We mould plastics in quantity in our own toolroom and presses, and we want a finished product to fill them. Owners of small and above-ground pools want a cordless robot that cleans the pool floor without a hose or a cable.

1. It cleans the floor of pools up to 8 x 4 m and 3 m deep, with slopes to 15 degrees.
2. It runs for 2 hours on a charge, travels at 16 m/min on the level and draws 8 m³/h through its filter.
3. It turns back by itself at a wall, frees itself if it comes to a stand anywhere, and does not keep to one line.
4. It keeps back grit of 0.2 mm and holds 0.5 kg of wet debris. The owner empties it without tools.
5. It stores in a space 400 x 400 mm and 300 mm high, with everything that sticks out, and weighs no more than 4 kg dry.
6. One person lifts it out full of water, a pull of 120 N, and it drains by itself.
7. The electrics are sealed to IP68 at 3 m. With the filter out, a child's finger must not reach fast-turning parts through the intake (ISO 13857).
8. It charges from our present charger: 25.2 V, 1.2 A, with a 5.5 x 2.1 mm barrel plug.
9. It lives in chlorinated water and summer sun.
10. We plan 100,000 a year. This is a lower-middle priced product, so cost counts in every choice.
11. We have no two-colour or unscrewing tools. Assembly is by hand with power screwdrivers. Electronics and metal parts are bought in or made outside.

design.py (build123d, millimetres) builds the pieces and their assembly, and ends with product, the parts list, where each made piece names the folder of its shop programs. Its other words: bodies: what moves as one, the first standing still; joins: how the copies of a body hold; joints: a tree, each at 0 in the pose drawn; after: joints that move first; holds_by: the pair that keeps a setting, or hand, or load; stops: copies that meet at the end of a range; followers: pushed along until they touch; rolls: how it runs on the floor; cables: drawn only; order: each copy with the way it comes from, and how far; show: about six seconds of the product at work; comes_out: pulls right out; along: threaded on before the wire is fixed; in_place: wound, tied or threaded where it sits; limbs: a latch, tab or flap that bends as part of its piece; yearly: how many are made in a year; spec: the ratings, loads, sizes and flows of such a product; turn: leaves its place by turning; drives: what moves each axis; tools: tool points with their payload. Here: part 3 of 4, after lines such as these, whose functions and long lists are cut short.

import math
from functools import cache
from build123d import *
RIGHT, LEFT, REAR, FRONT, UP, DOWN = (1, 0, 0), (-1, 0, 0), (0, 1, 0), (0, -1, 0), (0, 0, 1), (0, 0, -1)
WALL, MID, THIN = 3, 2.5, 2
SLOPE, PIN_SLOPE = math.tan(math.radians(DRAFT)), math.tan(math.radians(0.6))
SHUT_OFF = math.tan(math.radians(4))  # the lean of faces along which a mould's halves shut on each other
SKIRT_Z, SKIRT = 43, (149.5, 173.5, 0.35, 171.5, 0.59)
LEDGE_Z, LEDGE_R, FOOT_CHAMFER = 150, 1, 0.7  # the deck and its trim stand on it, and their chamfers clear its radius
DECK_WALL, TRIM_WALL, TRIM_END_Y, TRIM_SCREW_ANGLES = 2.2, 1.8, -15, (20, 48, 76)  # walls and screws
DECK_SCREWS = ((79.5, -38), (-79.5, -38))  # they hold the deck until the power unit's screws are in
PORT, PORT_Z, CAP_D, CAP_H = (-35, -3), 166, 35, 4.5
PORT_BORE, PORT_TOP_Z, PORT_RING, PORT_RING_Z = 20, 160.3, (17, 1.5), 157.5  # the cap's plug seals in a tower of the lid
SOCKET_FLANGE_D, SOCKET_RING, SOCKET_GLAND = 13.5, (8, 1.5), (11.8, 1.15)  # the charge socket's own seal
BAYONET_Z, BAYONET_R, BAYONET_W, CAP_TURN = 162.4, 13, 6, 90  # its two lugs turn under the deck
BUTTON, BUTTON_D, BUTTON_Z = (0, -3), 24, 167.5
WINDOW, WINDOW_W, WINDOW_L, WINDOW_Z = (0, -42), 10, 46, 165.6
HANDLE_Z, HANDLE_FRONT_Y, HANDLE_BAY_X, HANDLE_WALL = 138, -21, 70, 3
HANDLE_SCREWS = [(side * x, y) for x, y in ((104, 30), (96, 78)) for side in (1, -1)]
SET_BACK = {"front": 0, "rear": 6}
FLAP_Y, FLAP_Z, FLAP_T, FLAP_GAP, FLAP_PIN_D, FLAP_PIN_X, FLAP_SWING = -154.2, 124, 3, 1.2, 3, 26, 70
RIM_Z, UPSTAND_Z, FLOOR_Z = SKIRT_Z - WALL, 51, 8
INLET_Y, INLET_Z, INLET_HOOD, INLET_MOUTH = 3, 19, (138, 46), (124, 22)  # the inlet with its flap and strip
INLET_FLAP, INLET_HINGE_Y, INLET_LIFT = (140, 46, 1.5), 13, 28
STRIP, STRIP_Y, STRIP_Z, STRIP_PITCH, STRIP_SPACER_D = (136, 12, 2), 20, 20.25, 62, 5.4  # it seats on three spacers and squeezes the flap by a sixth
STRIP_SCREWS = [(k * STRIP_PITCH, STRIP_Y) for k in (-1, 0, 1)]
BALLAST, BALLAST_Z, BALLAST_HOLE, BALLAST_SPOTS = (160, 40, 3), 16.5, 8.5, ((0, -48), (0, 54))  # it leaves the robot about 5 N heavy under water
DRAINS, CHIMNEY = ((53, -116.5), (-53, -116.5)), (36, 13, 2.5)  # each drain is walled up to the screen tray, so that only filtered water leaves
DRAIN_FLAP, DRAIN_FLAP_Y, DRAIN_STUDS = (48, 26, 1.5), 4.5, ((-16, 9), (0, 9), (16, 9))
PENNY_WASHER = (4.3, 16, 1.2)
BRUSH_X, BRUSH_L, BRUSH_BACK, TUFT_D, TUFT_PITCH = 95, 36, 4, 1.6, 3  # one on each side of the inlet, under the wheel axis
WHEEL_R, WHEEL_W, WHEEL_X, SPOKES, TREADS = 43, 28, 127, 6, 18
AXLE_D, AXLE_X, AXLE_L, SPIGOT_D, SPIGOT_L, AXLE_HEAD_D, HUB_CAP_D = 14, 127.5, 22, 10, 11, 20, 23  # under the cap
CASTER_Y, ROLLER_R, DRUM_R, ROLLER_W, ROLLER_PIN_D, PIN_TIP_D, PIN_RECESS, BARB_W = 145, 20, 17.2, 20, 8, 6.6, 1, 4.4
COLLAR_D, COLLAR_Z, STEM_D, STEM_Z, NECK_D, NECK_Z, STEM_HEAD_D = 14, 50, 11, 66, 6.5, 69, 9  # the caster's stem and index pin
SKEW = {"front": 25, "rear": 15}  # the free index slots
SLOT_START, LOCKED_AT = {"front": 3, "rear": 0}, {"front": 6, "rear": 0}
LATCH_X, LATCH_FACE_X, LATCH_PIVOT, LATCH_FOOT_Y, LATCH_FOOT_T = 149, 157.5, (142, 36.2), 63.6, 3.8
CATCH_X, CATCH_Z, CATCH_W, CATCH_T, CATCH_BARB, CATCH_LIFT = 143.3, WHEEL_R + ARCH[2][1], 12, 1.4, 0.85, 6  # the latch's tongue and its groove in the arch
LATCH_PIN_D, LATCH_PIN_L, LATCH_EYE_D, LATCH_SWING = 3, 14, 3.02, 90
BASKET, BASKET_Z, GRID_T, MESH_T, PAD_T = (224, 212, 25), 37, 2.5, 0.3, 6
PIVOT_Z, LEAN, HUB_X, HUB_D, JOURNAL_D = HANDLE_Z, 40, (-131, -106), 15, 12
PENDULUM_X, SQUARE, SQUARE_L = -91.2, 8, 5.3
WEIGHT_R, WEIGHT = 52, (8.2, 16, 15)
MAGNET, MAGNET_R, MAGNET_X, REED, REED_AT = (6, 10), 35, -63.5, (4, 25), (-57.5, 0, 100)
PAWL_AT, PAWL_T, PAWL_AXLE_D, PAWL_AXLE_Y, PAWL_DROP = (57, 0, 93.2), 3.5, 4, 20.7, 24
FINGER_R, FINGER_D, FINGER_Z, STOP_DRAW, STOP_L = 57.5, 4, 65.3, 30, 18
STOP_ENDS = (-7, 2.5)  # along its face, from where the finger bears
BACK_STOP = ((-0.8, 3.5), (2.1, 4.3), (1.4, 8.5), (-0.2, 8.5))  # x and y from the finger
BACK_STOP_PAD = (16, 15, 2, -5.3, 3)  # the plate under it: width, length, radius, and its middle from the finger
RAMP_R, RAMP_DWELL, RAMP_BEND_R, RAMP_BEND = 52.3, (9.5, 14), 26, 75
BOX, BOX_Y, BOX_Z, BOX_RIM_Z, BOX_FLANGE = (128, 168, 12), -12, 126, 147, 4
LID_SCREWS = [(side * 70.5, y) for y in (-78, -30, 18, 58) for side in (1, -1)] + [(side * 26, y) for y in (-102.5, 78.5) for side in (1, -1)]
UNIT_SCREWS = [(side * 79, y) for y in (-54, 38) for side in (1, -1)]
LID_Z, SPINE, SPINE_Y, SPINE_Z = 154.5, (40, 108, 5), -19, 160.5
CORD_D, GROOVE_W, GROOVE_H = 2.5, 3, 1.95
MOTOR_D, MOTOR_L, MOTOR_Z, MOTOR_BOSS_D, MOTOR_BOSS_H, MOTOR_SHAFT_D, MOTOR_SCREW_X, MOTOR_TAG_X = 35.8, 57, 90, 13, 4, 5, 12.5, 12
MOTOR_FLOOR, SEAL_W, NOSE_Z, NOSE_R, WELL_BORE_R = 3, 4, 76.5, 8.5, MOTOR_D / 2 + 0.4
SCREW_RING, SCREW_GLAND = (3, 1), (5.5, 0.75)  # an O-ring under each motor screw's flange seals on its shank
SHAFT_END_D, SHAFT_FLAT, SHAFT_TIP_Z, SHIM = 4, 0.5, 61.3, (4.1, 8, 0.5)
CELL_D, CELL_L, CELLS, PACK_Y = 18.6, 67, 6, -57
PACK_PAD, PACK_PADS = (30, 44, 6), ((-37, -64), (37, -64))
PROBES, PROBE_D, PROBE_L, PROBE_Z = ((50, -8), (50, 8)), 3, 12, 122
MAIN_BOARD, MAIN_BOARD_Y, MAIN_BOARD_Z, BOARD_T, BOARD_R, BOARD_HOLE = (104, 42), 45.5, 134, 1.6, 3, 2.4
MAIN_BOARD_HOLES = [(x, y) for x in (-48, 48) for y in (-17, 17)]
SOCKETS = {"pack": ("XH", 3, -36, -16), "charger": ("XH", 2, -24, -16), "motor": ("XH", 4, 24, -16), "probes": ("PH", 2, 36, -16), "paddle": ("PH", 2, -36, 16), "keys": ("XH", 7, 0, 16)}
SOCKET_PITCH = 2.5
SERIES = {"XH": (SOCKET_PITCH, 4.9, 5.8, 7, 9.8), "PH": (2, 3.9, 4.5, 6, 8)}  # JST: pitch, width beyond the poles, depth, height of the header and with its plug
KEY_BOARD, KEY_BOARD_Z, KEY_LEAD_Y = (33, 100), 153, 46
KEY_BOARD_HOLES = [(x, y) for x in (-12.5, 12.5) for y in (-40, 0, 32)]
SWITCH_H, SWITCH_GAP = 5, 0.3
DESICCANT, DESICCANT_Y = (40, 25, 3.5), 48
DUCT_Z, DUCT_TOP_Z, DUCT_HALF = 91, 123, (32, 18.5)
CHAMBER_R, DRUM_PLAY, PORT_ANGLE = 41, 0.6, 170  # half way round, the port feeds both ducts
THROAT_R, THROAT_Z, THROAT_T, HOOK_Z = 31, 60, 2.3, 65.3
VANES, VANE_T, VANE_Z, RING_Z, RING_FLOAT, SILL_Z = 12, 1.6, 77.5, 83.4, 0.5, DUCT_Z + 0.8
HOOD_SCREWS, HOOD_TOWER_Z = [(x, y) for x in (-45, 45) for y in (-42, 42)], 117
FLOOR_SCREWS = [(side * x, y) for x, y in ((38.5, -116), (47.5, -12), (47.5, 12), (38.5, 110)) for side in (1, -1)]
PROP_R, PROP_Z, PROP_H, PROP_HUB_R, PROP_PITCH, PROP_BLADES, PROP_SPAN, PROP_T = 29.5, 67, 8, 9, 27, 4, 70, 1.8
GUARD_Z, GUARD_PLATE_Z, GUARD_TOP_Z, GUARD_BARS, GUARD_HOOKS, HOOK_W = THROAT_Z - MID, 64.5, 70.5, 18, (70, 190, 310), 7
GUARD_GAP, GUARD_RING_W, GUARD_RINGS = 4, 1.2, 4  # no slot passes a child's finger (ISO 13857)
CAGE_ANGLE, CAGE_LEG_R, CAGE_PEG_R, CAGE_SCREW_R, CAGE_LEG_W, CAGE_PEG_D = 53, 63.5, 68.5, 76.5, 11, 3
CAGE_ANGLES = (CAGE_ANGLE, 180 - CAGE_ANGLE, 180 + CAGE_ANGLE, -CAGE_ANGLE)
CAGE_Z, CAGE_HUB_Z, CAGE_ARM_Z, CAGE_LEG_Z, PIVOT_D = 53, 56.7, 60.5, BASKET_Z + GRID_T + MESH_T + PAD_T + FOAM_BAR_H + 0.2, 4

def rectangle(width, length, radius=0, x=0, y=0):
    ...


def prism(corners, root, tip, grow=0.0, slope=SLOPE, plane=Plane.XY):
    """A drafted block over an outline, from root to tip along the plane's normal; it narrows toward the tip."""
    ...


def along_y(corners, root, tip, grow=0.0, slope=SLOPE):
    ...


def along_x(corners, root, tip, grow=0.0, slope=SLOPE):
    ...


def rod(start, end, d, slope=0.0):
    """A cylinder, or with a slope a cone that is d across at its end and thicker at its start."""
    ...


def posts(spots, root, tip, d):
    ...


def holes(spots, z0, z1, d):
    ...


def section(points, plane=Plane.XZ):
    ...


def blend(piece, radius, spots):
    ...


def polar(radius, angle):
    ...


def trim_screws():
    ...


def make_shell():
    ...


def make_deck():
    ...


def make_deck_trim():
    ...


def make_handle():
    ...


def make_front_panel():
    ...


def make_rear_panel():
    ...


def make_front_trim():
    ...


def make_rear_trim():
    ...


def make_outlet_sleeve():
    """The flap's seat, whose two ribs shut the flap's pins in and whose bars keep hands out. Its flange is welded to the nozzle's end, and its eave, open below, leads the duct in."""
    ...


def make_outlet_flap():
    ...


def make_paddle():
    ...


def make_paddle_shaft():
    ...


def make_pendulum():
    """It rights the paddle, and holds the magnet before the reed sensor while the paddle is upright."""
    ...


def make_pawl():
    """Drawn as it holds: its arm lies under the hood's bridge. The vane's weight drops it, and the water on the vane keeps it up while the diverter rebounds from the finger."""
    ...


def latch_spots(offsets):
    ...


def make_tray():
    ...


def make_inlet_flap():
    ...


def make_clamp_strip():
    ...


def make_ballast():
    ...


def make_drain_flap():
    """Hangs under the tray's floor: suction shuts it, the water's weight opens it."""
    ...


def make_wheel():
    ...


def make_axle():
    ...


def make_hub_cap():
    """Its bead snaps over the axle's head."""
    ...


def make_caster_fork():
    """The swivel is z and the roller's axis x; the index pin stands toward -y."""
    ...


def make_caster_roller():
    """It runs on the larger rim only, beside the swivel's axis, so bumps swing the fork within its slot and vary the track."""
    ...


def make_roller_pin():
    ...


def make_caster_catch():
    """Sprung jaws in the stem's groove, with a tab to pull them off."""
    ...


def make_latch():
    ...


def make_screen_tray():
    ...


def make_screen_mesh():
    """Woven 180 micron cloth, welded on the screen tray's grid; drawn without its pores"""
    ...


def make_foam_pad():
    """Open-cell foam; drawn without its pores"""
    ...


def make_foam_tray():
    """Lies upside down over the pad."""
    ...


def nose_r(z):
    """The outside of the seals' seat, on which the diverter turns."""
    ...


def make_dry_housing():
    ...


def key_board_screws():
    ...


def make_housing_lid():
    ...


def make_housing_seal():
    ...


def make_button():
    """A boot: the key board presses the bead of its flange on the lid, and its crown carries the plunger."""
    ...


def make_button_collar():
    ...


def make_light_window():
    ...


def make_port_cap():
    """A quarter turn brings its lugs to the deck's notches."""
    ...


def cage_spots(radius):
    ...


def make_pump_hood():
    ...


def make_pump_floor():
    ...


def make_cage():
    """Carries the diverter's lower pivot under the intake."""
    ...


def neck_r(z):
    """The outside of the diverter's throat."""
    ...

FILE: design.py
def guard_keyway():
    return along_x([(-1.9, THROAT_Z - 1), (1.9, THROAT_Z - 1), (1.8, THROAT_Z + 2.5), (-1.8, THROAT_Z + 2.5)], THROAT_R - 1, THROAT_R + 5, slope=0)


def hook_grooves():
    """Up the inside of the throat, with leaning sides; the guard's hooks catch on their floors."""
    groove = prism(rectangle(8, HOOK_W + 0.6, 0, THROAT_R + 2), HOOK_Z, DUCT_Z + 3, slope=-SHUT_OFF) & rod((0, 0, DUCT_Z + 4), (0, 0, HOOK_Z - 1), 2 * THROAT_R + 1.9, PIN_SLOPE)
    return [groove.rotate(Axis.Z, angle) for angle in GUARD_HOOKS]


def make_diverter():
    """A drum with one port, which faces +y. Its vanes take the swirl out of the water, some 50 N mm, which turns it against 10 N mm of friction:
    it runs with its ring on the housing's nose and with the guard's pivot in the cage, and touches neither hood nor floor."""
    top, drum, sill, ring = DUCT_TOP_Z - RING_FLOAT - 0.3, CHAMBER_R - DRUM_PLAY, SILL_Z + MID, NOSE_R + 0.12
    with BuildPart() as diverter:
        revolve(section([(THROAT_R + 0.7, THROAT_Z), (neck_r(THROAT_Z) - 0.5, THROAT_Z), (neck_r(THROAT_Z + 1), THROAT_Z + 1), (neck_r(SILL_Z), SILL_Z), (drum, SILL_Z),
                         (drum - 1, top), (drum - 2.6, top), (drum - 2.9, sill), (THROAT_R + 1.6, sill), (THROAT_R + 0.2, sill - 1.4), (THROAT_R, VANE_Z), (THROAT_R + 0.17, THROAT_Z + 1.2)]))
        port = [(0, 0), polar(70, 90 - PORT_ANGLE / 2), (0, 100), polar(70, 90 + PORT_ANGLE / 2)]
        add(prism(port, sill, top + 1, slope=-SLOPE), mode=Mode.SUBTRACT)
        with Locations(*(Rot(0, 0, angle) for angle in (-30, 210))):
            add(prism(rectangle(6, THIN, 0, drum - 5), SILL_Z + 1, top - 4, slope=PIN_SLOPE))
        revolve(section([(ring, VANE_Z), (ring + THIN + 0.2, VANE_Z), (ring + THIN + 0.1, RING_Z), (ring + 0.4, RING_Z), (nose_r(RING_Z) + 0.12, RING_Z - 0.3)]))
        vane = along_y([(ring + 1, VANE_Z), (THROAT_R + 1, VANE_Z), (THROAT_R + 1, DUCT_Z), (24, DUCT_Z), (22.5, MOTOR_Z - 4.5), (ring + 1, RING_Z - 0.6)], -2, 2, slope=0)
        with PolarLocations(0, VANES, GUARD_HOOKS[0] + 180 / VANES):
            add(vane & prism(rectangle(80, VANE_T), VANE_Z, DUCT_Z + 1, 0.1, PIN_SLOPE))
        add([guard_keyway(), *hook_grooves()], mode=Mode.SUBTRACT)
    return diverter.part


def sector(points, middle, span):
    """A profile in r and z, swept through an angle about z."""
    return Solid.revolve(section(points).face(), span, Axis.Z).rotate(Axis.Z, middle - span / 2)


def guard_hook(points, angle):
    """A profile in r and z between the leaning sides of the hook at that angle."""
    sides = prism(rectangle(10, HOOK_W, 0, THROAT_R), GUARD_Z - 1, GUARD_TOP_Z, SHUT_OFF * (MID + 1), SHUT_OFF)
    return sector(points, angle, 360 / GUARD_BARS) & sides.rotate(Axis.Z, angle)


def make_guard():
    """Three hooks snap into the throat, and a key makes it turn with the diverter."""
    def bore(z):
        return neck_r(z) + 0.05

    rim, pitch, rib_h = THROAT_R + 1.2, GUARD_GAP + GUARD_RING_W, GUARD_TOP_Z - GUARD_PLATE_Z
    with BuildPart() as guard:
        revolve(section([(rim, GUARD_Z), (bore(GUARD_Z) + 1.6, GUARD_Z), (bore(GUARD_PLATE_Z) + THIN, GUARD_PLATE_Z), (bore(GUARD_TOP_Z) + 1.7, GUARD_TOP_Z), (bore(GUARD_TOP_Z) + 0.4, GUARD_TOP_Z),
                         (bore(GUARD_TOP_Z - 1), GUARD_TOP_Z - 1), (bore(THROAT_Z), THROAT_Z), (rim, THROAT_Z)]))
        with BuildSketch(Plane.XY.offset(GUARD_Z)):
            for k in range(1, GUARD_RINGS + 1):
                Circle(rim - k * pitch + GUARD_RING_W)
                Circle(rim - k * pitch, mode=Mode.SUBTRACT)
            Circle(rim - GUARD_RINGS * pitch - GUARD_GAP)
            with PolarLocations(25, GUARD_BARS):
                Rectangle(16, 1.5)
            with PolarLocations(12, GUARD_BARS // 3):
                Rectangle(12, 1.5)
        extrude(amount=MID)
        add(posts([(0, 0)], GUARD_Z, CAGE_HUB_Z + 0.02, PIVOT_D + MID) + [rod((0, 0, GUARD_Z), (0, 0, CAGE_Z + 0.4), PIVOT_D - 0.04, PIN_SLOPE), rod((0, 0, CAGE_Z + 0.4), (0, 0, CAGE_Z), PIVOT_D - 0.84, 1)])
        add(rod((0, 0, THROAT_Z), (0, 0, CAGE_HUB_Z - 0.5), 1.4, 0.25), mode=Mode.SUBTRACT)  # cores out the pivot's root
        add(along_x([(-1.8, THROAT_Z - 1), (1.8, THROAT_Z - 1), (1.7, THROAT_Z + 2.3), (-1.7, THROAT_Z + 2.3)], THROAT_R + 1.1, THROAT_R + 3.2, slope=0))
        back, face, barb = THROAT_R - 1.2, THROAT_R + 0.05, THROAT_R + 0.7
        for angle in GUARD_HOOKS:
            add(sector([(back, GUARD_Z), (face - 0.12, GUARD_Z), (face - 0.07, THROAT_Z), (back, THROAT_Z)], angle, 360 / GUARD_BARS))
            add(guard_hook([(back, THROAT_Z), (face - 0.07, THROAT_Z), (face, HOOK_Z + 0.15), (barb, HOOK_Z + 0.15), (barb, HOOK_Z + 0.6), (face - 0.2, HOOK_Z + 1.9), (back + 0.15, HOOK_Z + 1.9)], angle))
        at_finger, front = Pos(FINGER_R, 0) * Rot(0, 0, -STOP_DRAW), -FINGER_D / 2 - 0.02
        inner, outer = STOP_ENDS
        with BuildSketch(Plane.XY.offset(GUARD_PLATE_Z), mode=Mode.PRIVATE) as plate:
            with Locations(polar(RAMP_R - RAMP_BEND_R, RAMP_DWELL[1])):
                Circle(RAMP_BEND_R + 1)
            with Locations(at_finger * Pos(outer + 0.5, -STOP_L - 4)):
                RectangleRounded(30, STOP_L + 4, 3, align=(Align.MAX, Align.MIN))
            with Locations(Pos(FINGER_R, 0) * Pos(*BACK_STOP_PAD[3:])):
                RectangleRounded(*BACK_STOP_PAD[:3])
            Circle(bore(GUARD_PLATE_Z) + 1, mode=Mode.SUBTRACT)
        with BuildSketch(Plane.XY.offset(GUARD_PLATE_Z), mode=Mode.PRIVATE) as ramp:
            with BuildLine():
                dwell = CenterArc((0, 0), RAMP_R - THIN / 2, RAMP_DWELL[0], RAMP_DWELL[1] - RAMP_DWELL[0])
                JernArc(dwell @ 1, dwell % 1, RAMP_BEND_R - THIN / 2, RAMP_BEND)
            trace(line_width=THIN)
        buttress = [(outer - THIN, front - WALL), (outer - THIN, front - STOP_L), (outer, front - STOP_L)]
        stop = at_finger * prism([(inner, front), (inner + THIN, front - WALL), *buttress, (outer, front)], GUARD_PLATE_Z, GUARD_TOP_Z, slope=PIN_SLOPE)
        back_stop = Pos(FINGER_R, 0) * prism(BACK_STOP, GUARD_PLATE_Z, GUARD_TOP_Z, slope=PIN_SLOPE)
        cam = [extrude(plate.sketch, -MID, mode=Mode.PRIVATE), extrude(Face(ramp.sketch.wire()), rib_h, taper=0.6, mode=Mode.PRIVATE), stop, back_stop]
        with PolarLocations(0, 2):
            add(cam)
        blend(guard, 1, [(way * (bore(z) + THIN), 0, z) for way in (1, -1) for z in (GUARD_PLATE_Z, GUARD_PLATE_Z - MID)])  # the roots of the two plates
    return guard.part


def helical_blade(inner, outer, low, high, span):
    """Rises clockwise, so that it lifts the water when it turns anticlockwise."""
    sections = []
    for k in range(7):
        angle = span * (k / 6 - 0.5)
        z = PROP_Z + PROP_H / 2 + 0.3 - PROP_PITCH * angle / 360
        sections.append(Wire.make_polygon([(*polar(r, angle), z + h) for r, h in ((inner, low), (outer, low), (outer, high), (inner, high))]))
    return Solid.make_loft(sections)


def shaft_end(top, low, play, slope=0.0):
    """The motor shaft's thinner end, with its flat."""
    radius = SHAFT_END_D / 2 + play
    return rod((0, 0, top), (0, 0, low), 2 * radius, slope) - prism(rectangle(4, 10, 0, radius - SHAFT_FLAT + 2), low, top, slope=slope)


def make_impeller():
    """The nut draws its hub against a shim on the shaft's shoulder, 1 mm under the housing's nose."""
    top = PROP_Z + PROP_H
    with BuildPart() as impeller:
        revolve(section([(0, PROP_Z), (PROP_HUB_R, PROP_Z), (PROP_HUB_R - 0.12, top), (PROP_HUB_R - 1.7, top), (PROP_HUB_R - 1.9, PROP_Z + MID), (SHIM[1] / 2 + 0.3, PROP_Z + MID), (SHIM[1] / 2 + 0.2, top), (0, top)]))
        with PolarLocations(0, PROP_BLADES):
            add(helical_blade(PROP_HUB_R - 1, PROP_R, -PROP_T / 2, PROP_T / 2, PROP_SPAN))
        add(shaft_end(top, PROP_Z, 0.02, PIN_SLOPE), mode=Mode.SUBTRACT)
    return impeller.part


def board_blank(size, screw_holes):
    with BuildPart() as board:
        with BuildSketch():
            RectangleRounded(*size, BOARD_R)
            with Locations(*screw_holes):
                Circle(BOARD_HOLE / 2, mode=Mode.SUBTRACT)
        extrude(amount=BOARD_T)
    return board.part


def make_main_board():
    return board_blank(MAIN_BOARD, MAIN_BOARD_HOLES)


def make_key_board():
    return board_blank(KEY_BOARD, KEY_BOARD_HOLES)


def make_pack_pad():
    with BuildPart() as pad:
        with BuildSketch():
            RectangleRounded(*PACK_PAD[:2], 3)
        extrude(amount=PACK_PAD[2])
    return pad.part

# Bought parts

def make_motor():
    """Its face lies on z = 0, with the shaft below."""
    with BuildPart() as motor:
        revolve(section([(0, 20), (MOTOR_SHAFT_D / 2 + 0.03, 20), (MOTOR_SHAFT_D / 2 + 0.03, -MOTOR_BOSS_H), (MOTOR_BOSS_D / 2 - 0.05, -MOTOR_BOSS_H), (MOTOR_BOSS_D / 2 - 0.05, 0), (MOTOR_D / 2 - 0.9, 0), (MOTOR_D / 2, 0.9), (MOTOR_D / 2, MOTOR_L - 7),
                         (MOTOR_D / 2 - 0.5, MOTOR_L - 7), (MOTOR_D / 2 - 0.5, MOTOR_L), (MOTOR_BOSS_D / 2, MOTOR_L), (MOTOR_BOSS_D / 2, MOTOR_L + 3), (0, MOTOR_L + 3)]))
        with Locations((MOTOR_TAG_X, 0, MOTOR_L + 1.5), (-MOTOR_TAG_X, 0, MOTOR_L + 1.5)):
            Box(0.5, 3.6, 3)
        holes([(MOTOR_SCREW_X, 0), (-MOTOR_SCREW_X, 0)], 0, 6, 3)
    return motor.part


def make_motor_shaft():
    shoulder = PROP_Z + PROP_H + SHIM[2]
    with BuildPart() as shaft:
        add([rod((0, 0, MOTOR_Z + 19.9), (0, 0, shoulder), MOTOR_SHAFT_D), shaft_end(shoulder, SHAFT_TIP_Z, 0)])
    return shaft.part


def make_gap_filler():
    """Poured round the motor's can."""
    floor = BOX_Z + WALL
    with BuildPart() as filler:
        revolve(section([(MOTOR_D / 2, MOTOR_Z + 1), (WELL_BORE_R + 0.015, MOTOR_Z + 1), (WELL_BORE_R + 0.6, floor), (MOTOR_D / 2, floor)]))
    return filler.part


def make_shaft_seal():
    bore, outside = MOTOR_SHAFT_D / 2, MOTOR_BOSS_D / 2
    with BuildPart() as seal:
        revolve(section([(outside, 0), (outside, SEAL_W), (bore + 0.8, SEAL_W), (bore, 1), (bore + 0.6, 0.3), (bore + 1.6, 0.6), (bore + 1.8, SEAL_W - 1), (outside - 1, SEAL_W - 1), (outside - 1, 0)]))
    return seal.part


def make_pack():
    """Six 18650 cells in a sleeve, with their protection board at one end."""
    with BuildPart() as pack:
        with BuildSketch(Plane.XZ):
            with Locations((0, CELL_D / 2)):
                with GridLocations(CELL_D, 0, CELLS, 1):
                    Circle(CELL_D / 2)
                Rectangle((CELLS - 1) * CELL_D, CELL_D - 5)
        extrude(amount=CELL_L / 2, both=True)
        with Locations((0, CELL_L / 2 - 7, CELL_D)):
            Box(90, 12, 3.6)
    return pack.part


def make_brush():
    """The barbs along its back bite 0.3 into the tray's socket, and its soft tufts are 0.5 longer than the floor leaves them; drawn plain and straight"""
    with BuildPart() as brush:
        Box(BRUSH_L, BRUSH_BACK, BRUSH_BACK, align=(Align.CENTER, Align.CENTER, Align.MIN))
        with GridLocations(TUFT_PITCH, 0, BRUSH_L // TUFT_PITCH, 1):
            Cylinder(TUFT_D / 2, FLOOR_Z, align=(Align.CENTER, Align.CENTER, Align.MAX))
    return brush.part


def socket_size(name):
    """Width and depth of a header, its height, and its height with the plug."""
    series, poles = SOCKETS[name][:2]
    pitch, ends, *rest = SERIES[series]
    return (poles - 1) * pitch + ends, *rest


def make_socket(name):
    width, depth, height, _ = socket_size(name)
    with BuildPart() as socket:
        Box(width, depth, height, align=(Align.CENTER, Align.CENTER, Align.MIN))
        with Locations((0, 0, 2)):
            Box(width - 1.6, depth - 1.6, height, align=(Align.CENTER, Align.CENTER, Align.MIN), mode=Mode.SUBTRACT)
        with Locations((0, depth / 2, 3)):  # keyway
            Box(1.6, 2, height, align=(Align.CENTER, Align.CENTER, Align.MIN), mode=Mode.SUBTRACT)
    return socket.part


def make_plug(name):
    width, depth, _, height = socket_size(name)
    with BuildPart() as plug:
        with Locations((0, 0, 2)):
            Box(width - 1.56, depth - 1.56, height - 2, align=(Align.CENTER, Align.CENTER, Align.MIN))
        with Locations((0, depth / 2 - 0.8, 3)):
            Box(1.4, 1.4, height - 3, align=(Align.CENTER, Align.CENTER, Align.MIN))
    return plug.part


def make_key_switch():
    with BuildPart() as switch:
        Box(6, 6, 3.5, align=(Align.CENTER, Align.CENTER, Align.MIN))
        Box(9, 5.2, 0.3, align=(Align.CENTER, Align.CENTER, Align.MIN))
        Cylinder(1.75, SWITCH_H, align=(Align.CENTER, Align.CENTER, Align.MIN))
    return switch.part


def make_charge_socket():
    """For a 5.5 x 2.1 barrel plug; M8 x 1, potted behind its contacts."""
    with BuildPart() as socket:
        revolve(section([(0, -13), (3.25, -13), (3.25, -8), (4, -8), (4, 0), (SOCKET_FLANGE_D / 2, 0), (SOCKET_FLANGE_D / 2, 2), (2.8, 2), (2.8, -7), (1, -7), (1, 0), (0, 0)]))
    return socket.part


def make_screw(d, length):
    """Pan head, cross recess, thread-forming."""
    head, high = 1.9 * d, 0.83 * d
    with BuildPart() as screw:
        revolve(section([(0, -length), (0.1 * d, -length), (d / 2, 0.8 * d - length), (d / 2, 0), (head / 2, 0), (head / 2, 0.55 * high), (head / 3, high), (0, high)]))
        with BuildSketch(Plane.XY.offset(high)):
            Rectangle(d, d / 4)
            Rectangle(d / 4, d)
        extrude(amount=-high / 2, mode=Mode.SUBTRACT)
    return screw.part


def make_motor_screw():
    """M3 x 8 with a flanged button head, ISO 7380-2."""
    with BuildPart() as screw:
        revolve(section([(0, -8), (1.15, -8), (1.5, -7.65), (1.5, 0), (3.45, 0), (3.45, 0.6), (2.6, 0.7), (1.3, 1.65), (0, 1.65)]))
        with BuildSketch(Plane.XY.offset(1.65)):
            RegularPolygon(1, 6, major_radius=False)
        extrude(amount=-1.1, mode=Mode.SUBTRACT)
    return screw.part


def make_nut(d, flats, high):
    with BuildPart() as nut:
        with BuildSketch():
            RegularPolygon(flats / 2, 6, major_radius=False)
            Circle(d / 2, mode=Mode.SUBTRACT)
        extrude(amount=high)
    return nut.part


def make_washer(bore, outside, thick):
    with BuildPart() as washer:
        with BuildSketch():
            Circle(outside / 2)
            Circle(bore / 2, mode=Mode.SUBTRACT)
        extrude(amount=thick)
    return washer.part


def make_dowel(d, length, edge):
    with BuildPart() as dowel:
        Cylinder(d / 2, length, align=(Align.CENTER, Align.CENTER, Align.MIN))
        chamfer(dowel.edges().filter_by(GeomType.CIRCLE), edge)
    return dowel.part


def make_latch_pin():
    """Its knurl stands to 3.3 and bites into the outer eye; drawn as a plain collar"""
    with BuildPart() as pin:
        add(make_dowel(LATCH_PIN_D, LATCH_PIN_L, 0.3))
        with Locations((0, 0, LATCH_PIN_L - 2.5)):
            Cylinder(LATCH_PIN_D / 2 + 0.05, 4)
    return pin.part


def make_desiccant():
    with BuildPart() as bag:
        Box(*DESICCANT, align=(Align.CENTER, Align.CENTER, Align.MIN))
        fillet(bag.edges().group_by(Axis.Z)[-1], 2)
    return bag.part


def make_o_ring(bore, cord):
    with BuildPart() as o_ring:
        Torus((bore + cord) / 2, cord / 2)
    return o_ring.part


def wire(d, colour, *points):
    return {"d": d, "finish": f"{colour} plastic", "through": [["cover", list(at), list(way)] for at, way in points]}


def to_plug(name, pole):
    """The last bend of a wire, and its end in a plug on the main board."""
    series, poles, x, y = SOCKETS[name]
    pitch, *_, height = SERIES[series]
    x, y, z = x + (pole - (poles - 1) / 2) * pitch, y + MAIN_BOARD_Y, MAIN_BOARD_Z + BOARD_T + height
    return ((x, y - 4.2, z + 4.2), REAR), ((x, y, z), DOWN)


def copies(name, count):
    return [f"{name}-{k + 1}" for k in range(count)]


def put(names, way=None, travel=30):
    step = {"put": [names] if isinstance(names, str) else names}
    return {**step, "from": list(way), "travel": travel} if way else step


def made(name, material, colour, **more):
    return {name: {"folder": name.lower().replace(" ", "_"), "material": material, "finish": colour, **more}}


def stainless(bought, **more):
    return {"bought": bought, "material": "stainless steel 316", "finish": "stainless steel", **more}


def hinge(name, on, at, axis, **more):
    return {"name": name, "type": "hinge", "on": on, "moves": name, "at": list(at), "axis": list(axis), **more}


if __name__ == "__main__":
    turned, upward = Rot(0, 0, 180), Rot(180, 0, 0)
    halves = (Location(), turned)
    ends = (Location(), turned * Pos(0, SET_BACK["rear"], 0))
    lean = Pos(0, 0, PIVOT_Z) * Rot(-LEAN, 0, 0)
    bob = lean * Pos(PENDULUM_X, 0, -WEIGHT_R) * Rot(0, -90, 0)
    hubs = [half * Pos(0, 0, WHEEL_R) * Rot(0, 90, 0) for half in halves]
    swivels = [half * Pos(0, -CASTER_Y, 0) * Rot(0, 0, start) for half, start in zip(halves, SLOT_START.values())]
    plugs = {name: Pos(x, y + MAIN_BOARD_Y, MAIN_BOARD_Z + BOARD_T) for name, (series, poles, x, y) in SOCKETS.items()}
    sensors = [plugs["probes"], plugs["paddle"]]
    small_screw, short_screw, long_screw, big_screw = make_screw(2.2, 6.5), make_screw(2.9, 9.5), make_screw(2.9, 13), make_screw(3.5, 13)
    wheel, axle, hub_cap, latch, ballast, brush, drain_flap = make_wheel(), make_axle(), make_hub_cap(), make_latch(), make_ballast(), make_brush(), make_drain_flap()
    fork, roller, roller_pin, catch = make_caster_fork(), make_caster_roller(), make_roller_pin(), make_caster_catch()
    outlet_flap, outlet_sleeve, shaft_seal = make_outlet_flap(), make_outlet_sleeve(), make_shaft_seal()
    latch_pin, probe, washer_screw, penny_washer = make_latch_pin(), make_dowel(PROBE_D, PROBE_L, 0.3), make_screw(3.5, 9.5), make_washer(*PENNY_WASHER)
    trim_screw, motor_screw, screw_ring, socket, plug = make_screw(2.2, 9.5), make_motor_screw(), make_o_ring(*SCREW_RING), make_socket("probes"), make_plug("probes")
    assembly = Compound(children=[
        Location() * make_tray(),  # Tray-1
        *[Pos(x, y, BALLAST_Z) * ballast for x, y in BALLAST_SPOTS],  # Ballast
        *[Pos(x, y, BALLAST_Z + BALLAST[2]) * penny_washer for x, y in BALLAST_SPOTS],  # Ballast washer
        *[Pos(x, y, BALLAST_Z + BALLAST[2] + PENNY_WASHER[2]) * washer_screw for x, y in BALLAST_SPOTS],  # Ballast screw
        Pos(0, 0, INLET_Z) * make_inlet_flap(),  # Inlet flap-1
        Pos(0, STRIP_Y, STRIP_Z) * make_clamp_strip(),  # Clamp strip-1
        *[Pos(x, y, STRIP_Z + STRIP[2]) * short_screw for x, y in STRIP_SCREWS],  # Strip screw
        *[Pos(x, y + DRAIN_FLAP_Y, FLOOR_Z) * drain_flap for x, y in DRAINS],  # Drain flap
        *[half * Pos(BRUSH_X, 0, FLOOR_Z) * brush for half in halves],  # Brush strip
        *[hub * Pos(0, 0, WHEEL_X) * wheel for hub in hubs],  # Wheel
        *[hub * Pos(0, 0, AXLE_X) * axle for hub in hubs],  # Axle
        *[hub * Pos(0, 0, AXLE_X + SPIGOT_L + MID) * big_screw for hub in hubs],  # Axle screw
        *[hub * Pos(0, 0, AXLE_X + AXLE_L) * hub_cap for hub in hubs],  # Hub cap
        *[swivel * fork for swivel in swivels],  # Caster fork
        *[swivel * Pos(0, 0, ROLLER_R) * Rot(0, 90, 0) * roller for swivel in swivels],  # Caster roller
        *[swivel * Pos(0, 0, ROLLER_R) * roller_pin for swivel in swivels],  # Roller pin
        *[half * Pos(0, -CASTER_Y, STEM_Z + 0.1) * catch for half in halves],  # Caster catch
        *[half * latch for half in halves],  # Latch
        *[Pos(x, y, LATCH_PIVOT[1]) * Rot(-math.copysign(90, y), 0, 0) * Pos(0, 0, -LATCH_PIN_L / 2) * latch_pin for x, y in latch_spots([0])],  # Latch pin
        Location() * make_screen_tray(),  # Screen tray-1
        Pos(0, 0, BASKET_Z + GRID_T) * make_screen_mesh(),  # Screen mesh-1
        Pos(0, 0, BASKET_Z + GRID_T + MESH_T) * make_foam_pad(),  # Foam pad-1
        Location() * make_foam_tray(),  # Foam tray-1
        Location() * make_shell(),  # Shell-1
        Location() * make_deck(),  # Deck-1
        *[Pos(x, y, LEDGE_Z - WALL) * upward * short_screw for x, y in DECK_SCREWS],  # Deck screw
        Location() * make_deck_trim(),  # Deck trim-1
        *[Pos(x, y, LEDGE_Z - WALL) * upward * trim_screw for x, y in trim_screws()],  # Trim screw
        Location() * make_handle(),  # Handle-1
        *[Pos(x, y, HANDLE_Z - WALL) * upward * big_screw for x, y in HANDLE_SCREWS],  # Handle screw
        Location() * make_front_panel(),  # Front panel-1
        Location() * make_front_trim(),  # Front trim-1
        turned * make_rear_panel(),  # Rear panel-1
        turned * make_rear_trim(),  # Rear trim-1
        *[end * outlet_flap for end in ends],  # Outlet flap
        *[end * outlet_sleeve for end in ends],  # Outlet sleeve
        lean * make_paddle(),  # Paddle-1
        lean * make_paddle_shaft(),  # Paddle shaft-1
        lean * make_pendulum(),  # Pendulum-1
        lean * Pos(PENDULUM_X + 1, 0, 0) * Rot(0, -90, 0) * long_screw,  # Pendulum screw-1
        bob * make_washer(*WEIGHT),  # Weight-1
        bob * Pos(0, 0, WEIGHT[2]) * penny_washer,  # Weight washer-1
        bob * Pos(0, 0, WEIGHT[2] + PENNY_WASHER[2]) * washer_screw,  # Weight screw-1
        lean * Pos(MAGNET_X, 0, -MAGNET_R) * Rot(0, -90, 0) * make_dowel(*MAGNET, 0.2),  # Magnet-1
        Pos(PAWL_AT) * make_pawl(),  # Pawl-1
        Location() * make_dry_housing(),  # Dry housing-1
        *[Pos(x, y, BOX_RIM_Z - WALL) * upward * long_screw for x, y in UNIT_SCREWS],  # Unit screw
        *[Pos(0, 0, MOTOR_Z - MOTOR_BOSS_H - k * SEAL_W) * shaft_seal for k in (2, 1)],  # Shaft seal
        *[Pos(x, y, PROBE_Z) * probe for x, y in PROBES],  # Water probe
        Pos(REED_AT) * make_dowel(*REED, 0.3),  # Reed sensor-1
        Pos(0, 0, MOTOR_Z) * make_motor(),  # Motor-1
        Location() * make_motor_shaft(),  # Motor shaft-1
        *[half * Pos(MOTOR_SCREW_X, 0, MOTOR_Z - MOTOR_FLOOR + SCREW_GLAND[1] / 2) * screw_ring for half in halves],  # Screw O-ring
        *[half * Pos(MOTOR_SCREW_X, 0, MOTOR_Z - MOTOR_FLOOR) * upward * motor_screw for half in halves],  # Motor screw
        Location() * make_gap_filler(),  # Gap filler-1
        Pos(0, PACK_Y, BOX_Z + WALL) * make_pack(),  # Battery pack-1
        *[Pos(x, y, BOX_Z + WALL + CELL_D) * make_pack_pad() for x, y in PACK_PADS],  # Pack pad
        Pos(0, DESICCANT_Y, BOX_Z + WALL) * make_desiccant(),  # Desiccant-1
        Pos(0, MAIN_BOARD_Y, MAIN_BOARD_Z) * make_main_board(),  # Main board-1
        *[Pos(x, y + MAIN_BOARD_Y, MAIN_BOARD_Z + BOARD_T) * small_screw for x, y in MAIN_BOARD_HOLES],  # Main board screw
        plugs["pack"] * make_socket("pack"),  # Pack header-1
        plugs["pack"] * make_plug("pack"),  # Pack plug-1
        plugs["keys"] * make_socket("keys"),  # Key header-1
        plugs["keys"] * make_plug("keys"),  # Key plug-1
        plugs["charger"] * make_socket("charger"),  # Header-1
        plugs["charger"] * make_plug("charger"),  # Plug-1
        plugs["motor"] * make_socket("motor"),  # Motor header-1
        plugs["motor"] * make_plug("motor"),  # Motor plug-1
        *[place * socket for place in sensors],  # Sensor header
        *[place * plug for place in sensors],  # Sensor plug
        Pos(0, BOX_Y, BOX_RIM_Z - GROOVE_H / 2) * make_housing_seal(),  # Housing seal-1
        Location() * make_housing_lid(),  # Housing lid-1
        *[Pos(x, y, BOX_RIM_Z + WALL) * short_screw for x, y in LID_SCREWS],  # Lid screw
        Pos(0, SPINE_Y, KEY_BOARD_Z) * make_key_board(),  # Key board-1
        Pos(*BUTTON, KEY_BOARD_Z + BOARD_T) * make_key_switch(),  # Key switch-1
        *[Pos(x, y, KEY_BOARD_Z) * upward * small_screw for x, y in key_board_screws()],  # Key board screw
        Pos(*BUTTON) * make_button(),  # Button-1
        Pos(*BUTTON) * make_button_collar(),  # Button collar-1
        Pos(*WINDOW, SPINE_Z) * make_light_window(),  # Light window-1
        Pos(*PORT, LID_Z) * make_charge_socket(),  # Charge socket-1
        Pos(*PORT, LID_Z - SOCKET_GLAND[1] / 2) * make_o_ring(*SOCKET_RING),  # Socket O-ring-1
        Pos(*PORT, LID_Z - WALL) * upward * make_nut(8, 13, 4),  # Socket nut-1
        Pos(*PORT, PORT_RING_Z) * make_o_ring(*PORT_RING),  # Port O-ring-1
        Pos(*PORT, PORT_Z) * make_port_cap(),  # Port cap-1
        Location() * make_pump_hood(),  # Pump hood-1
        *[Pos(x, y, HOOD_TOWER_Z - MID) * upward * short_screw for x, y in HOOD_SCREWS],  # Hood screw
        Location() * make_diverter(),  # Diverter-1
        Location() * make_pump_floor(),  # Pump floor-1
        *[Pos(x, y, DUCT_Z - MID) * upward * short_screw for x, y in FLOOR_SCREWS],  # Floor screw
        Pos(0, 0, PROP_Z + PROP_H) * make_washer(*SHIM),  # Impeller shim-1
        Location() * make_impeller(),  # Impeller-1
        Pos(0, 0, PROP_Z) * upward * make_nut(4, 7, 5),  # Impeller nut-1
        Location() * make_guard(),  # Guard-1
        Location() * make_cage(),  # Cage-1
        *[Pos(x, y, DUCT_Z - 2 * MID) * upward * long_screw for x, y in cage_spots(CAGE_SCREW_R)],  # Cage screw
    ])

WHITE, BLUE, BLACK, GREY = "#e6e6ea plastic", "#1f4a80 plastic", "#232325 plastic", "#626166 plastic"
ACETAL, MOTOR_NAME = "acetal (POM)", "brushed DC motor 555, closed can, 18 V 33 W, 2700 rpm at 0.07 N m, 5 mm stainless shaft"
SCREWS = {"Trim screw": ("2.2x9.5", 2 * len(TRIM_SCREW_ANGLES)), "Deck screw": ("2.9x9.5", len(DECK_SCREWS)), "Main board screw": ("2.2x6.5", len(MAIN_BOARD_HOLES)), "Key board screw": ("2.2x6.5", len(KEY_BOARD_HOLES)),
          "Strip screw": ("2.9x9.5", len(STRIP_SCREWS)), "Lid screw": ("2.9x9.5", len(LID_SCREWS)), "Hood screw": ("2.9x9.5", len(HOOD_SCREWS)), "Floor screw": ("2.9x9.5", len(FLOOR_SCREWS)),
          "Unit screw": ("2.9x13", len(UNIT_SCREWS)), "Cage screw": ("2.9x13", len(CAGE_ANGLES)), "Pendulum screw": ("2.9x13", 1), "Weight screw": ("3.5x9.5", 1),
          "Ballast screw": ("3.5x9.5", 2), "Axle screw": ("3.5x13", 2), "Handle screw": ("3.5x13", len(HANDLE_SCREWS))}
ALL = {name: copies(name, count) for name, (size, count) in SCREWS.items()}
HEADERS = ["Pack header-1", "Key header-1", "Header-1", "Motor header-1", *copies("Sensor header", 2)]
PLUGS = ["Pack plug-1", "Key plug-1", "Plug-1", "Motor plug-1", *copies("Sensor plug", 2)]
CONNECTORS = {"pack": ("Pack header", "Pack plug"), "keys": ("Key header", "Key plug"), "charger": ("Header", "Plug"), "motor": ("Motor header", "Motor plug"), "probes": ("Sensor header", "Sensor plug")}
CONTACT_AMPS = {"XH": 3, "PH": 2}
PADS = copies("Pack pad", len(PACK_PADS))
LEADS_Z = MOTOR_Z + MOTOR_L + 1.5
LEAD_FOLD = ((0, 8.5, DOWN), (4, 12.5, REAR), (8, 8, UP), (12.5, 3.5, REAR), (17, 8, DOWN), (21.5, 12.5, REAR), (26, 8, UP))  # slack, to plug it in under the raised lid
ROLLER_AXES = {end: (*polar(1, start), 0) for end, start in SLOT_START.items()}
LATCHES_OPEN = {"right latch": LATCH_SWING, "left latch": LATCH_SWING}

product = {
    "name": "Cordless pool floor cleaner",
    "yearly": 100000,
    "pieces": {
        **made("Shell", "ASA", WHITE), **made("Deck", "ASA", WHITE), **made("Handle", "ASA", WHITE), **made("Deck trim", "ASA", BLUE),
        **made("Front panel", "ASA", "#38383b plastic"), **made("Rear panel", "ASA", "#38383b plastic"), **made("Front trim", "ASA", BLACK), **made("Rear trim", "ASA", BLACK),
        **made("Outlet flap", ACETAL, BLACK), **made("Outlet sleeve", "ASA", BLACK),
        **made("Paddle", "PC", GREY), **made("Paddle shaft", ACETAL, GREY), **made("Pendulum", "ABS", GREY), **made("Pawl", ACETAL, GREY),
        **made("Tray", "ABS", GREY), **made("Clamp strip", "ABS", GREY), **made("Inlet flap", "silicone", "#c8c8c8 plastic"), **made("Drain flap", "silicone", GREY),
        **made("Ballast", "mild steel S235", "dark grey paint"), **made("Latch", "PC-ABS", BLUE),
        **made("Wheel", "PP", GREY), **made("Axle", ACETAL, GREY), **made("Hub cap", "PP", BLUE),
        **made("Caster fork", ACETAL, GREY), **made("Caster roller", "PP", GREY), **made("Roller pin", ACETAL, GREY), **made("Caster catch", ACETAL, GREY),
        **made("Screen tray", "PP", GREY), **made("Screen mesh", "PP", "white plastic", flexible=True), **made("Foam pad", "foam", "#2c2c30 plastic"), **made("Foam tray", "PP", GREY),
        **made("Dry housing", "PC-ABS V0", BLACK),
        **made("Housing lid", "PC-ABS V0", BLACK),
        **made("Housing seal", "silicone", "#d8622c plastic"), **made("Pack pad", "foam", BLACK),
        **made("Button", "silicone", GREY), **made("Button collar", "ABS", BLACK), **made("Light window", "PC", "#46464a plastic"),
        **made("Port cap", "ASA", GREY),
        **made("Pump hood", "ABS", BLACK), **made("Pump floor", "ABS", BLACK), **made("Cage", "ABS", BLACK),
        **made("Diverter", ACETAL, "white plastic"), **made("Guard", ACETAL, GREY), **made("Impeller", "PP-GF30", BLUE),
        **made("Main board", "FR4", "green plastic"), **made("Key board", "FR4", "green plastic"),
        "Motor": {"bought": MOTOR_NAME, "material": "steel", "finish": "zinc steel", "grams": 225,
                  "threads": [{"male": False, "d": 3, "pitch": 0.5, "from": [x, 0, 0], "to": [x, 0, 6]} for x in (MOTOR_SCREW_X, -MOTOR_SCREW_X)]},
        "Motor shaft": stainless(MOTOR_NAME, threads=[{"male": True, "d": 4, "pitch": 0.7, "from": [0, 0, PROP_Z + 1.5], "to": [0, 0, SHAFT_TIP_Z]}]),
        "Gap filler": {"bought": "thermally conductive silicone potting, two-part, 1.5 W/m K, 3 ml", "material": "silicone", "finish": "grey rubber", "grams": 7},
        "Reed sensor": {"bought": "reed sensor 4 x 25, moulded, normally open, 10 AT, 0.5 A, with two leads", "finish": BLACK, "grams": 1},
        "Magnet": {"bought": "ferrite rod magnet 6 x 10, magnetised along its axis", "finish": "dark grey paint", "grams": 1.4},
        "Shaft seal": {"bought": "rotary shaft seal 5 x 13 x 4, FKM, stainless spring", "material": "rubber FKM", "finish": "black rubber"},
        "Battery pack": {"bought": "lithium-ion pack 6S1P 18650, 22.2 V 3.5 Ah, with protection board, balancer and thermistor", "finish": "#2f6fc4 plastic", "grams": 325},
        "Brush strip": {"bought": "strip brush 36 x 12.5, soft nylon bristles in a barbed PP back", "material": "PA6", "finish": BLACK},
        "Charge socket": {"bought": "sealed DC panel socket 5.5 x 2.1, M8 x 1, potted, IP68 without its plug, 30 V 3 A", "finish": BLACK, "grams": 4,
                          "threads": [{"male": True, "d": 8, "pitch": 1, "from": [0, 0, -1.5], "to": [0, 0, -8]}]},
        "Key switch": {"bought": "tact switch 6 x 6 x 5, SMD, 3.5 N, 12 V 50 mA", "finish": BLACK, "grams": 0.3},
        **{name: {"bought": f"JST {series} {kind}, {poles} poles, {CONTACT_AMPS[series]} A", "material": "PA6", "finish": "white plastic"}
           for lead, names in CONNECTORS.items() for series, poles in [SOCKETS[lead][:2]] for name, kind in zip(names, ("header", "plug"))},
        **{name: {"bought": f"ORING {bore}x{cord}", "material": "rubber EPDM"} for name, (bore, cord) in (("Port O-ring", PORT_RING), ("Socket O-ring", SOCKET_RING), ("Screw O-ring", SCREW_RING))},
        "Socket nut": {"bought": "ISO4035 M8x1"}, "Impeller nut": stainless("ISO10511 M4"), "Impeller shim": stainless("shim ring DIN 988 4 x 8 x 0.5"),
        **{name: stainless("penny washer M4, 16 x 1.2") for name in ("Ballast washer", "Weight washer")},
        "Motor screw": stainless("flanged button head screw M3 x 8, ISO 7380-2, with a locking patch", threads=[{"male": True, "d": 3, "pitch": 0.5, "from": [0, 0, 0], "to": [0, 0, -8]}]),
        "Latch pin": stainless("knurled pin 3 x 14, knurled at one end"), "Water probe": stainless("ISO2338 3x12"),
        "Weight": stainless("spacer sleeve 8.2 x 16 x 15"),
        "Desiccant": {"bought": "silica gel sachet 2 g, self-adhesive", "finish": "white plastic", "grams": 2},
        **{name: stainless(f"TAPPING {size}") for name, (size, count) in SCREWS.items()},
    },
    "bodies": {
        "tray": ["Tray-1"],
        "cover": ["Shell-1", "Deck-1", "Deck trim-1", "Handle-1", "Front panel-1", "Front trim-1", "Rear panel-1", "Rear trim-1", *copies("Outlet sleeve", 2), "Dry housing-1", "Housing lid-1", "Housing seal-1",
                  *copies("Shaft seal", 2), *copies("Water probe", 2), "Reed sensor-1", "Motor-1", *copies("Screw O-ring", 2), *copies("Motor screw", 2), "Gap filler-1", "Battery pack-1", *PADS, "Desiccant-1",
                  "Main board-1", *HEADERS, *PLUGS, "Key board-1", "Key switch-1", "Button-1", "Button collar-1", "Light window-1", "Charge socket-1", "Socket O-ring-1", "Socket nut-1", "Pump hood-1", "Pump floor-1", "Cage-1",
                  *(copy for kind in ("Trim", "Handle", "Deck", "Unit", "Main board", "Key board", "Lid", "Hood", "Floor", "Cage") for copy in ALL[f"{kind} screw"])],
        "impeller": ["Impeller-1", "Motor shaft-1", "Impeller shim-1", "Impeller nut-1"],
        "diverter": ["Diverter-1", "Guard-1"],
        "paddle": ["Paddle-1", "Paddle shaft-1", "Pendulum-1", "Pendulum screw-1", "Weight-1", "Weight washer-1", "Weight screw-1", "Magnet-1"],
        "pawl": ["Pawl-1"],
        "port cap": ["Port cap-1", "Port O-ring-1"],
        **{f"{side} {body}": [f"{body.title()}-{k}"] for k, side in ((1, "right"), (2, "left")) for body in ("wheel", "latch")},
        **{f"{end} {body}": [f"{name}-{k}" for name in names] for k, end in ((1, "front"), (2, "rear"))
           for body, names in (("flap", ["Outlet flap"]), ("caster", ["Caster fork", "Roller pin", "Caster catch"]), ("roller", ["Caster roller"]))},
    },
    "joins": [
        *([f"{a}-{k}", f"{b}-{k}", how] for k in (1, 2) for a, b, how in (("Hub cap", "Axle", "snap"), ("Roller pin", "Caster fork", "snap"), ("Caster catch", "Caster fork", "snap"))),
        *([copy, "Tray-1", "press"] for copy in copies("Latch pin", 4) + copies("Brush strip", 2)), *([copy, "Tray-1", "snap"] for copy in copies("Drain flap", 2)),
        *([copy, "Dry housing-1", how] for name, how in (("Shaft seal", "press"), ("Water probe", "glue")) for copy in copies(name, 2)),
        ["Screen tray-1", "Tray-1", "rests"], ["Screen mesh-1", "Screen tray-1", "weld"], ["Foam tray-1", "Screen mesh-1", "rests"],
        ["Paddle-1", "Paddle shaft-1", "snap"], ["Guard-1", "Diverter-1", "snap"], ["Light window-1", "Housing lid-1", "glue"], ["Desiccant-1", "Dry housing-1", "glue"],
        ["Magnet-1", "Pendulum-1", "glue"], ["Reed sensor-1", "Dry housing-1", "glue"], ["Gap filler-1", "Dry housing-1", "glue"],
        *(join for k, end in ((1, "Front"), (2, "Rear")) for join in ([f"{end} trim-1", f"{end} panel-1", "snap"], [f"Outlet sleeve-{k}", f"{end} panel-1", "weld"])),
        ["Key switch-1", "Key board-1", "solder"], *([copy, "Main board-1", "solder"] for copy in HEADERS),
        *([plug, header, "press"] for plug, header in zip(PLUGS, HEADERS)),  # their contacts and a friction lock hold them
        *([copy, "Battery pack-1", "glue"] for copy in PADS),
    ],
    "joints": [
        {"name": "cover", "type": "slide", "on": "tray", "moves": "cover", "at": [0, 0, SKIRT_Z], "axis": [0, 0, 1], "range": [0, 100], "comes_out": True, "after": LATCHES_OPEN, "holds_by": "hand"},
        hinge("impeller", "cover", (0, 0, PROP_Z), UP),
        hinge("diverter", "cover", (0, 0, DUCT_Z), UP),
        hinge("pawl", "cover", PAWL_AT, REAR, range=[0, PAWL_DROP], holds_by="load"),
        hinge("paddle", "cover", (HUB_X[1], 0, PIVOT_Z), RIGHT, range=[0, 2 * LEAN], holds_by="load", posed=True),
        hinge("front flap", "cover", (0, FLAP_Y, FLAP_Z), LEFT, range=[0, FLAP_SWING], holds_by="load"),
        hinge("rear flap", "cover", (0, -FLAP_Y - SET_BACK["rear"], FLAP_Z), RIGHT, range=[0, FLAP_SWING], holds_by="load"),
        hinge("port cap", "cover", (*PORT, PORT_Z), UP, range=[0, CAP_TURN], holds_by=["Port O-ring-1", "Housing lid-1"]),  # at the end of its turn it pulls out
        hinge("right wheel", "tray", (WHEEL_X, 0, WHEEL_R), RIGHT), hinge("left wheel", "tray", (-WHEEL_X, 0, WHEEL_R), RIGHT),
        hinge("front caster", "tray", (0, -CASTER_Y, COLLAR_Z), UP, range=[0, SKEW["front"]], holds_by="load"),
        hinge("rear caster", "tray", (0, CASTER_Y, COLLAR_Z), UP, range=[0, SKEW["rear"]], holds_by="load"),
        hinge("front roller", "front caster", (0, -CASTER_Y, ROLLER_R), ROLLER_AXES["front"]), hinge("rear roller", "rear caster", (0, CASTER_Y, ROLLER_R), ROLLER_AXES["rear"]),
        hinge("right latch", "tray", (LATCH_PIVOT[0], 0, LATCH_PIVOT[1]), REAR, range=[0, LATCH_SWING], holds_by=["Latch-1", "Shell-1"]),
        hinge("left latch", "tray", (-LATCH_PIVOT[0], 0, LATCH_PIVOT[1]), FRONT, range=[0, LATCH_SWING], holds_by=["Latch-2", "Shell-1"]),
    ],
    "limbs": [{"name": "inlet flap", "of": "Inlet flap-1", "box": [[-INLET_FLAP[0] / 2 - 1, INLET_Y - INLET_FLAP[1] / 2 - 1, -1], [INLET_FLAP[0] / 2 + 1, INLET_HINGE_Y, 4]],
               "at": [0, INLET_HINGE_Y, INLET_Z + INLET_FLAP[2] / 2], "axis": [-1, 0, 0], "range": [0, INLET_LIFT]},
              *({"name": f"{side} tongue", "of": f"Latch-{k}", "box": [[CATCH_X - 1, -CATCH_W / 2 - 0.4, CATCH_Z - 2], [LATCH_FACE_X - MID - 0.3, CATCH_W / 2 + 0.4, CATCH_Z + 3]],
                 "at": [way * (LATCH_FACE_X - MID - 0.3), 0, CATCH_Z + 0.75], "axis": [0, way, 0], "range": [0, CATCH_LIFT]} for k, side, way in ((1, "right", 1), (2, "left", -1)))],
    "followers": [*({"joint": f"{side} tongue", "between": [f"Latch-{k}", "Shell-1"], "toward": -1} for k, side in ((1, "right"), (2, "left"))),
                  {"joint": "diverter", "between": ["Guard-1", "Pawl-1"], "toward": 1, "runs_on": 180}],  # the impeller's swirl drives it, not a spring or weight
    "stops": [*({"joint": "paddle", "at": at, "between": ["Paddle-1", "Handle-1"]} for at in (0, 2 * LEAN)),
              {"joint": "pawl", "at": 0, "between": ["Pawl-1", "Pump hood-1"]}, {"joint": "pawl", "at": PAWL_DROP, "between": ["Pawl-1", "Pump floor-1"]},
              *({"joint": "port cap", "at": at, "between": ["Port cap-1", "Deck-1"]} for at in (0, CAP_TURN)),
              *({"joint": f"{end} caster", "at": at, "between": [f"Caster fork-{k}", "Tray-1"]} for k, end in ((1, "front"), (2, "rear")) for at in (0, SKEW[end])),
              *({"joint": f"{side} latch", "at": LATCH_SWING, "between": [f"Latch-{k}", "Tray-1"]} for k, side in ((1, "right"), (2, "left")))],
    "drives": [{"joint": "impeller", "by": ["Motor-1", "Motor shaft-1"], "rated": 0.07, "peak": 0.12, "speed": 2700 * 6, "brake": False}],
    "tools": [{"on": "Tray-1", "at": [0, 0, INLET_Z], "payload_kg": 0.5}],
    "rolls": {"along": [0, -1, 0], "wheels": [["right wheel", "Wheel-1"], ["left wheel", "Wheel-2"], ["front roller", "Caster roller-1"], ["rear roller", "Caster roller-2"]]},

    # Rails. Pack: 22.2 V (25.2 V full), 1.5 A running and 1.8 A when nearly empty, cut off by its protection board at 6 A; its lead (plus, minus, thermistor; 22 AWG) reaches J1 and the 3 A fuse.
    # Charger: 25.2 V, 1.2 A from the socket to J2, and through two P-MOSFETs back to back to the pack. The controller closes them only for a charger of 24 to 26 V and cells at 0 to 45 C,
    #   and opens them once a second to see that the plug is still in; 54 k holds the idle socket at 0 V. 10 k and a diode wake a flat pack, and a suppressor keeps the rail under 30 V.
    # Motor: on the middle poles of the four-pole J3 (22 AWG), switched by a low-side MOSFET with a freewheel diode and a shunt; the controller throttles it to 18 V, limits it to 3 A and starts it at a third of its speed for 2 s. It has no brake or encoder.
    # Logic: 5 V, 50 mA from a regulator on the main board. It feeds the controller, the water probes on J4, the paddle's reed sensor on J6, and the key and four lamps by the flat lead on J5.
    #   The probes are pulsed through 10 k: the pool reads under 5 k, a wet film about 100 k. A controller pin feeds the thermistor and the reed sensor, so that they draw nothing in storage.
    # Reversal: the motor rests for 2 s when the paddle has come upright, when it has not leaned within 10 s of a start, and after 60 s in one direction.
    # Stop: the key, dry probes, the low current of dry running, a stall, low voltage, cells over 60 C or the charger's plug turn the MOSFET off.
    "cables": [
        *(wire(1.3, colour, ((-44 + 2.5 * k, PACK_Y + CELL_L / 2 - 1, LEADS_Z + 0.5), REAR), ((-49 + 1.5 * k, PORT[1], LEADS_Z + 0.5), REAR), *to_plug("pack", k)) for k, colour in enumerate(("red", "black", "yellow"))),
        *(wire(1.3, colour, ((PORT[0] + 3 * k - 1.5, PORT[1], LID_Z - 13), DOWN), ((PORT[0] - 8, PORT[1] - 8 - 2 * k, LID_Z - 21), LEFT), ((PORT[0] - 18 - 2 * k, PORT[1] + 3, LID_Z - 21), REAR),
               ((PORT[0] + 2, PORT[1] + 11 + 2 * k, LID_Z - 17), RIGHT), *to_plug("charger", k)) for k, colour in enumerate(("red", "black"))),
        wire(1.3, "red", ((-MOTOR_TAG_X, 1.8, LEADS_Z), REAR), ((4, 15, LEADS_Z), RIGHT), *to_plug("motor", 1)),
        wire(1.3, "black", ((MOTOR_TAG_X, 1.8, LEADS_Z), REAR), *to_plug("motor", 2)),
        *(wire(1, "white", ((x, y, PROBE_Z + PROBE_L), UP), *to_plug("probes", k)) for k, (x, y) in enumerate(PROBES)),
        *(wire(1, "blue", ((REED_AT[0], k * 1.2 - 0.6, REED_AT[2] + REED[1]), UP), ((REED_AT[0], k * 1.2 - 0.6, MAIN_BOARD_Z), UP), ((REED_AT[0] + 1.2 * k, 24, LEADS_Z - 3), REAR), *to_plug("paddle", k)) for k in range(2)),
        *(wire(1, "grey", (((k - 3) * SOCKET_PITCH, SPINE_Y + KEY_LEAD_Y, KEY_BOARD_Z), DOWN), *((((k - 3) * SOCKET_PITCH, SPINE_Y + KEY_LEAD_Y + y, KEY_BOARD_Z - z), way) for y, z, way in LEAD_FOLD), *to_plug("keys", k)) for k in range(7)),
    ],
    "order": [
        put("Tray-1"), put(copies("Ballast", 2), UP, 70), put(copies("Ballast washer", 2), UP, 70), put(ALL["Ballast screw"], UP, 80),
        put("Inlet flap-1", UP, 70), put("Clamp strip-1", UP, 70), put(ALL["Strip screw"], UP, 80), put(copies("Drain flap", 2) + copies("Brush strip", 2), DOWN),
        *(put(f"{name}-{k}", way, 50) for k, way in ((1, RIGHT), (2, LEFT)) for name in ("Wheel", "Axle", "Axle screw", "Hub cap")),
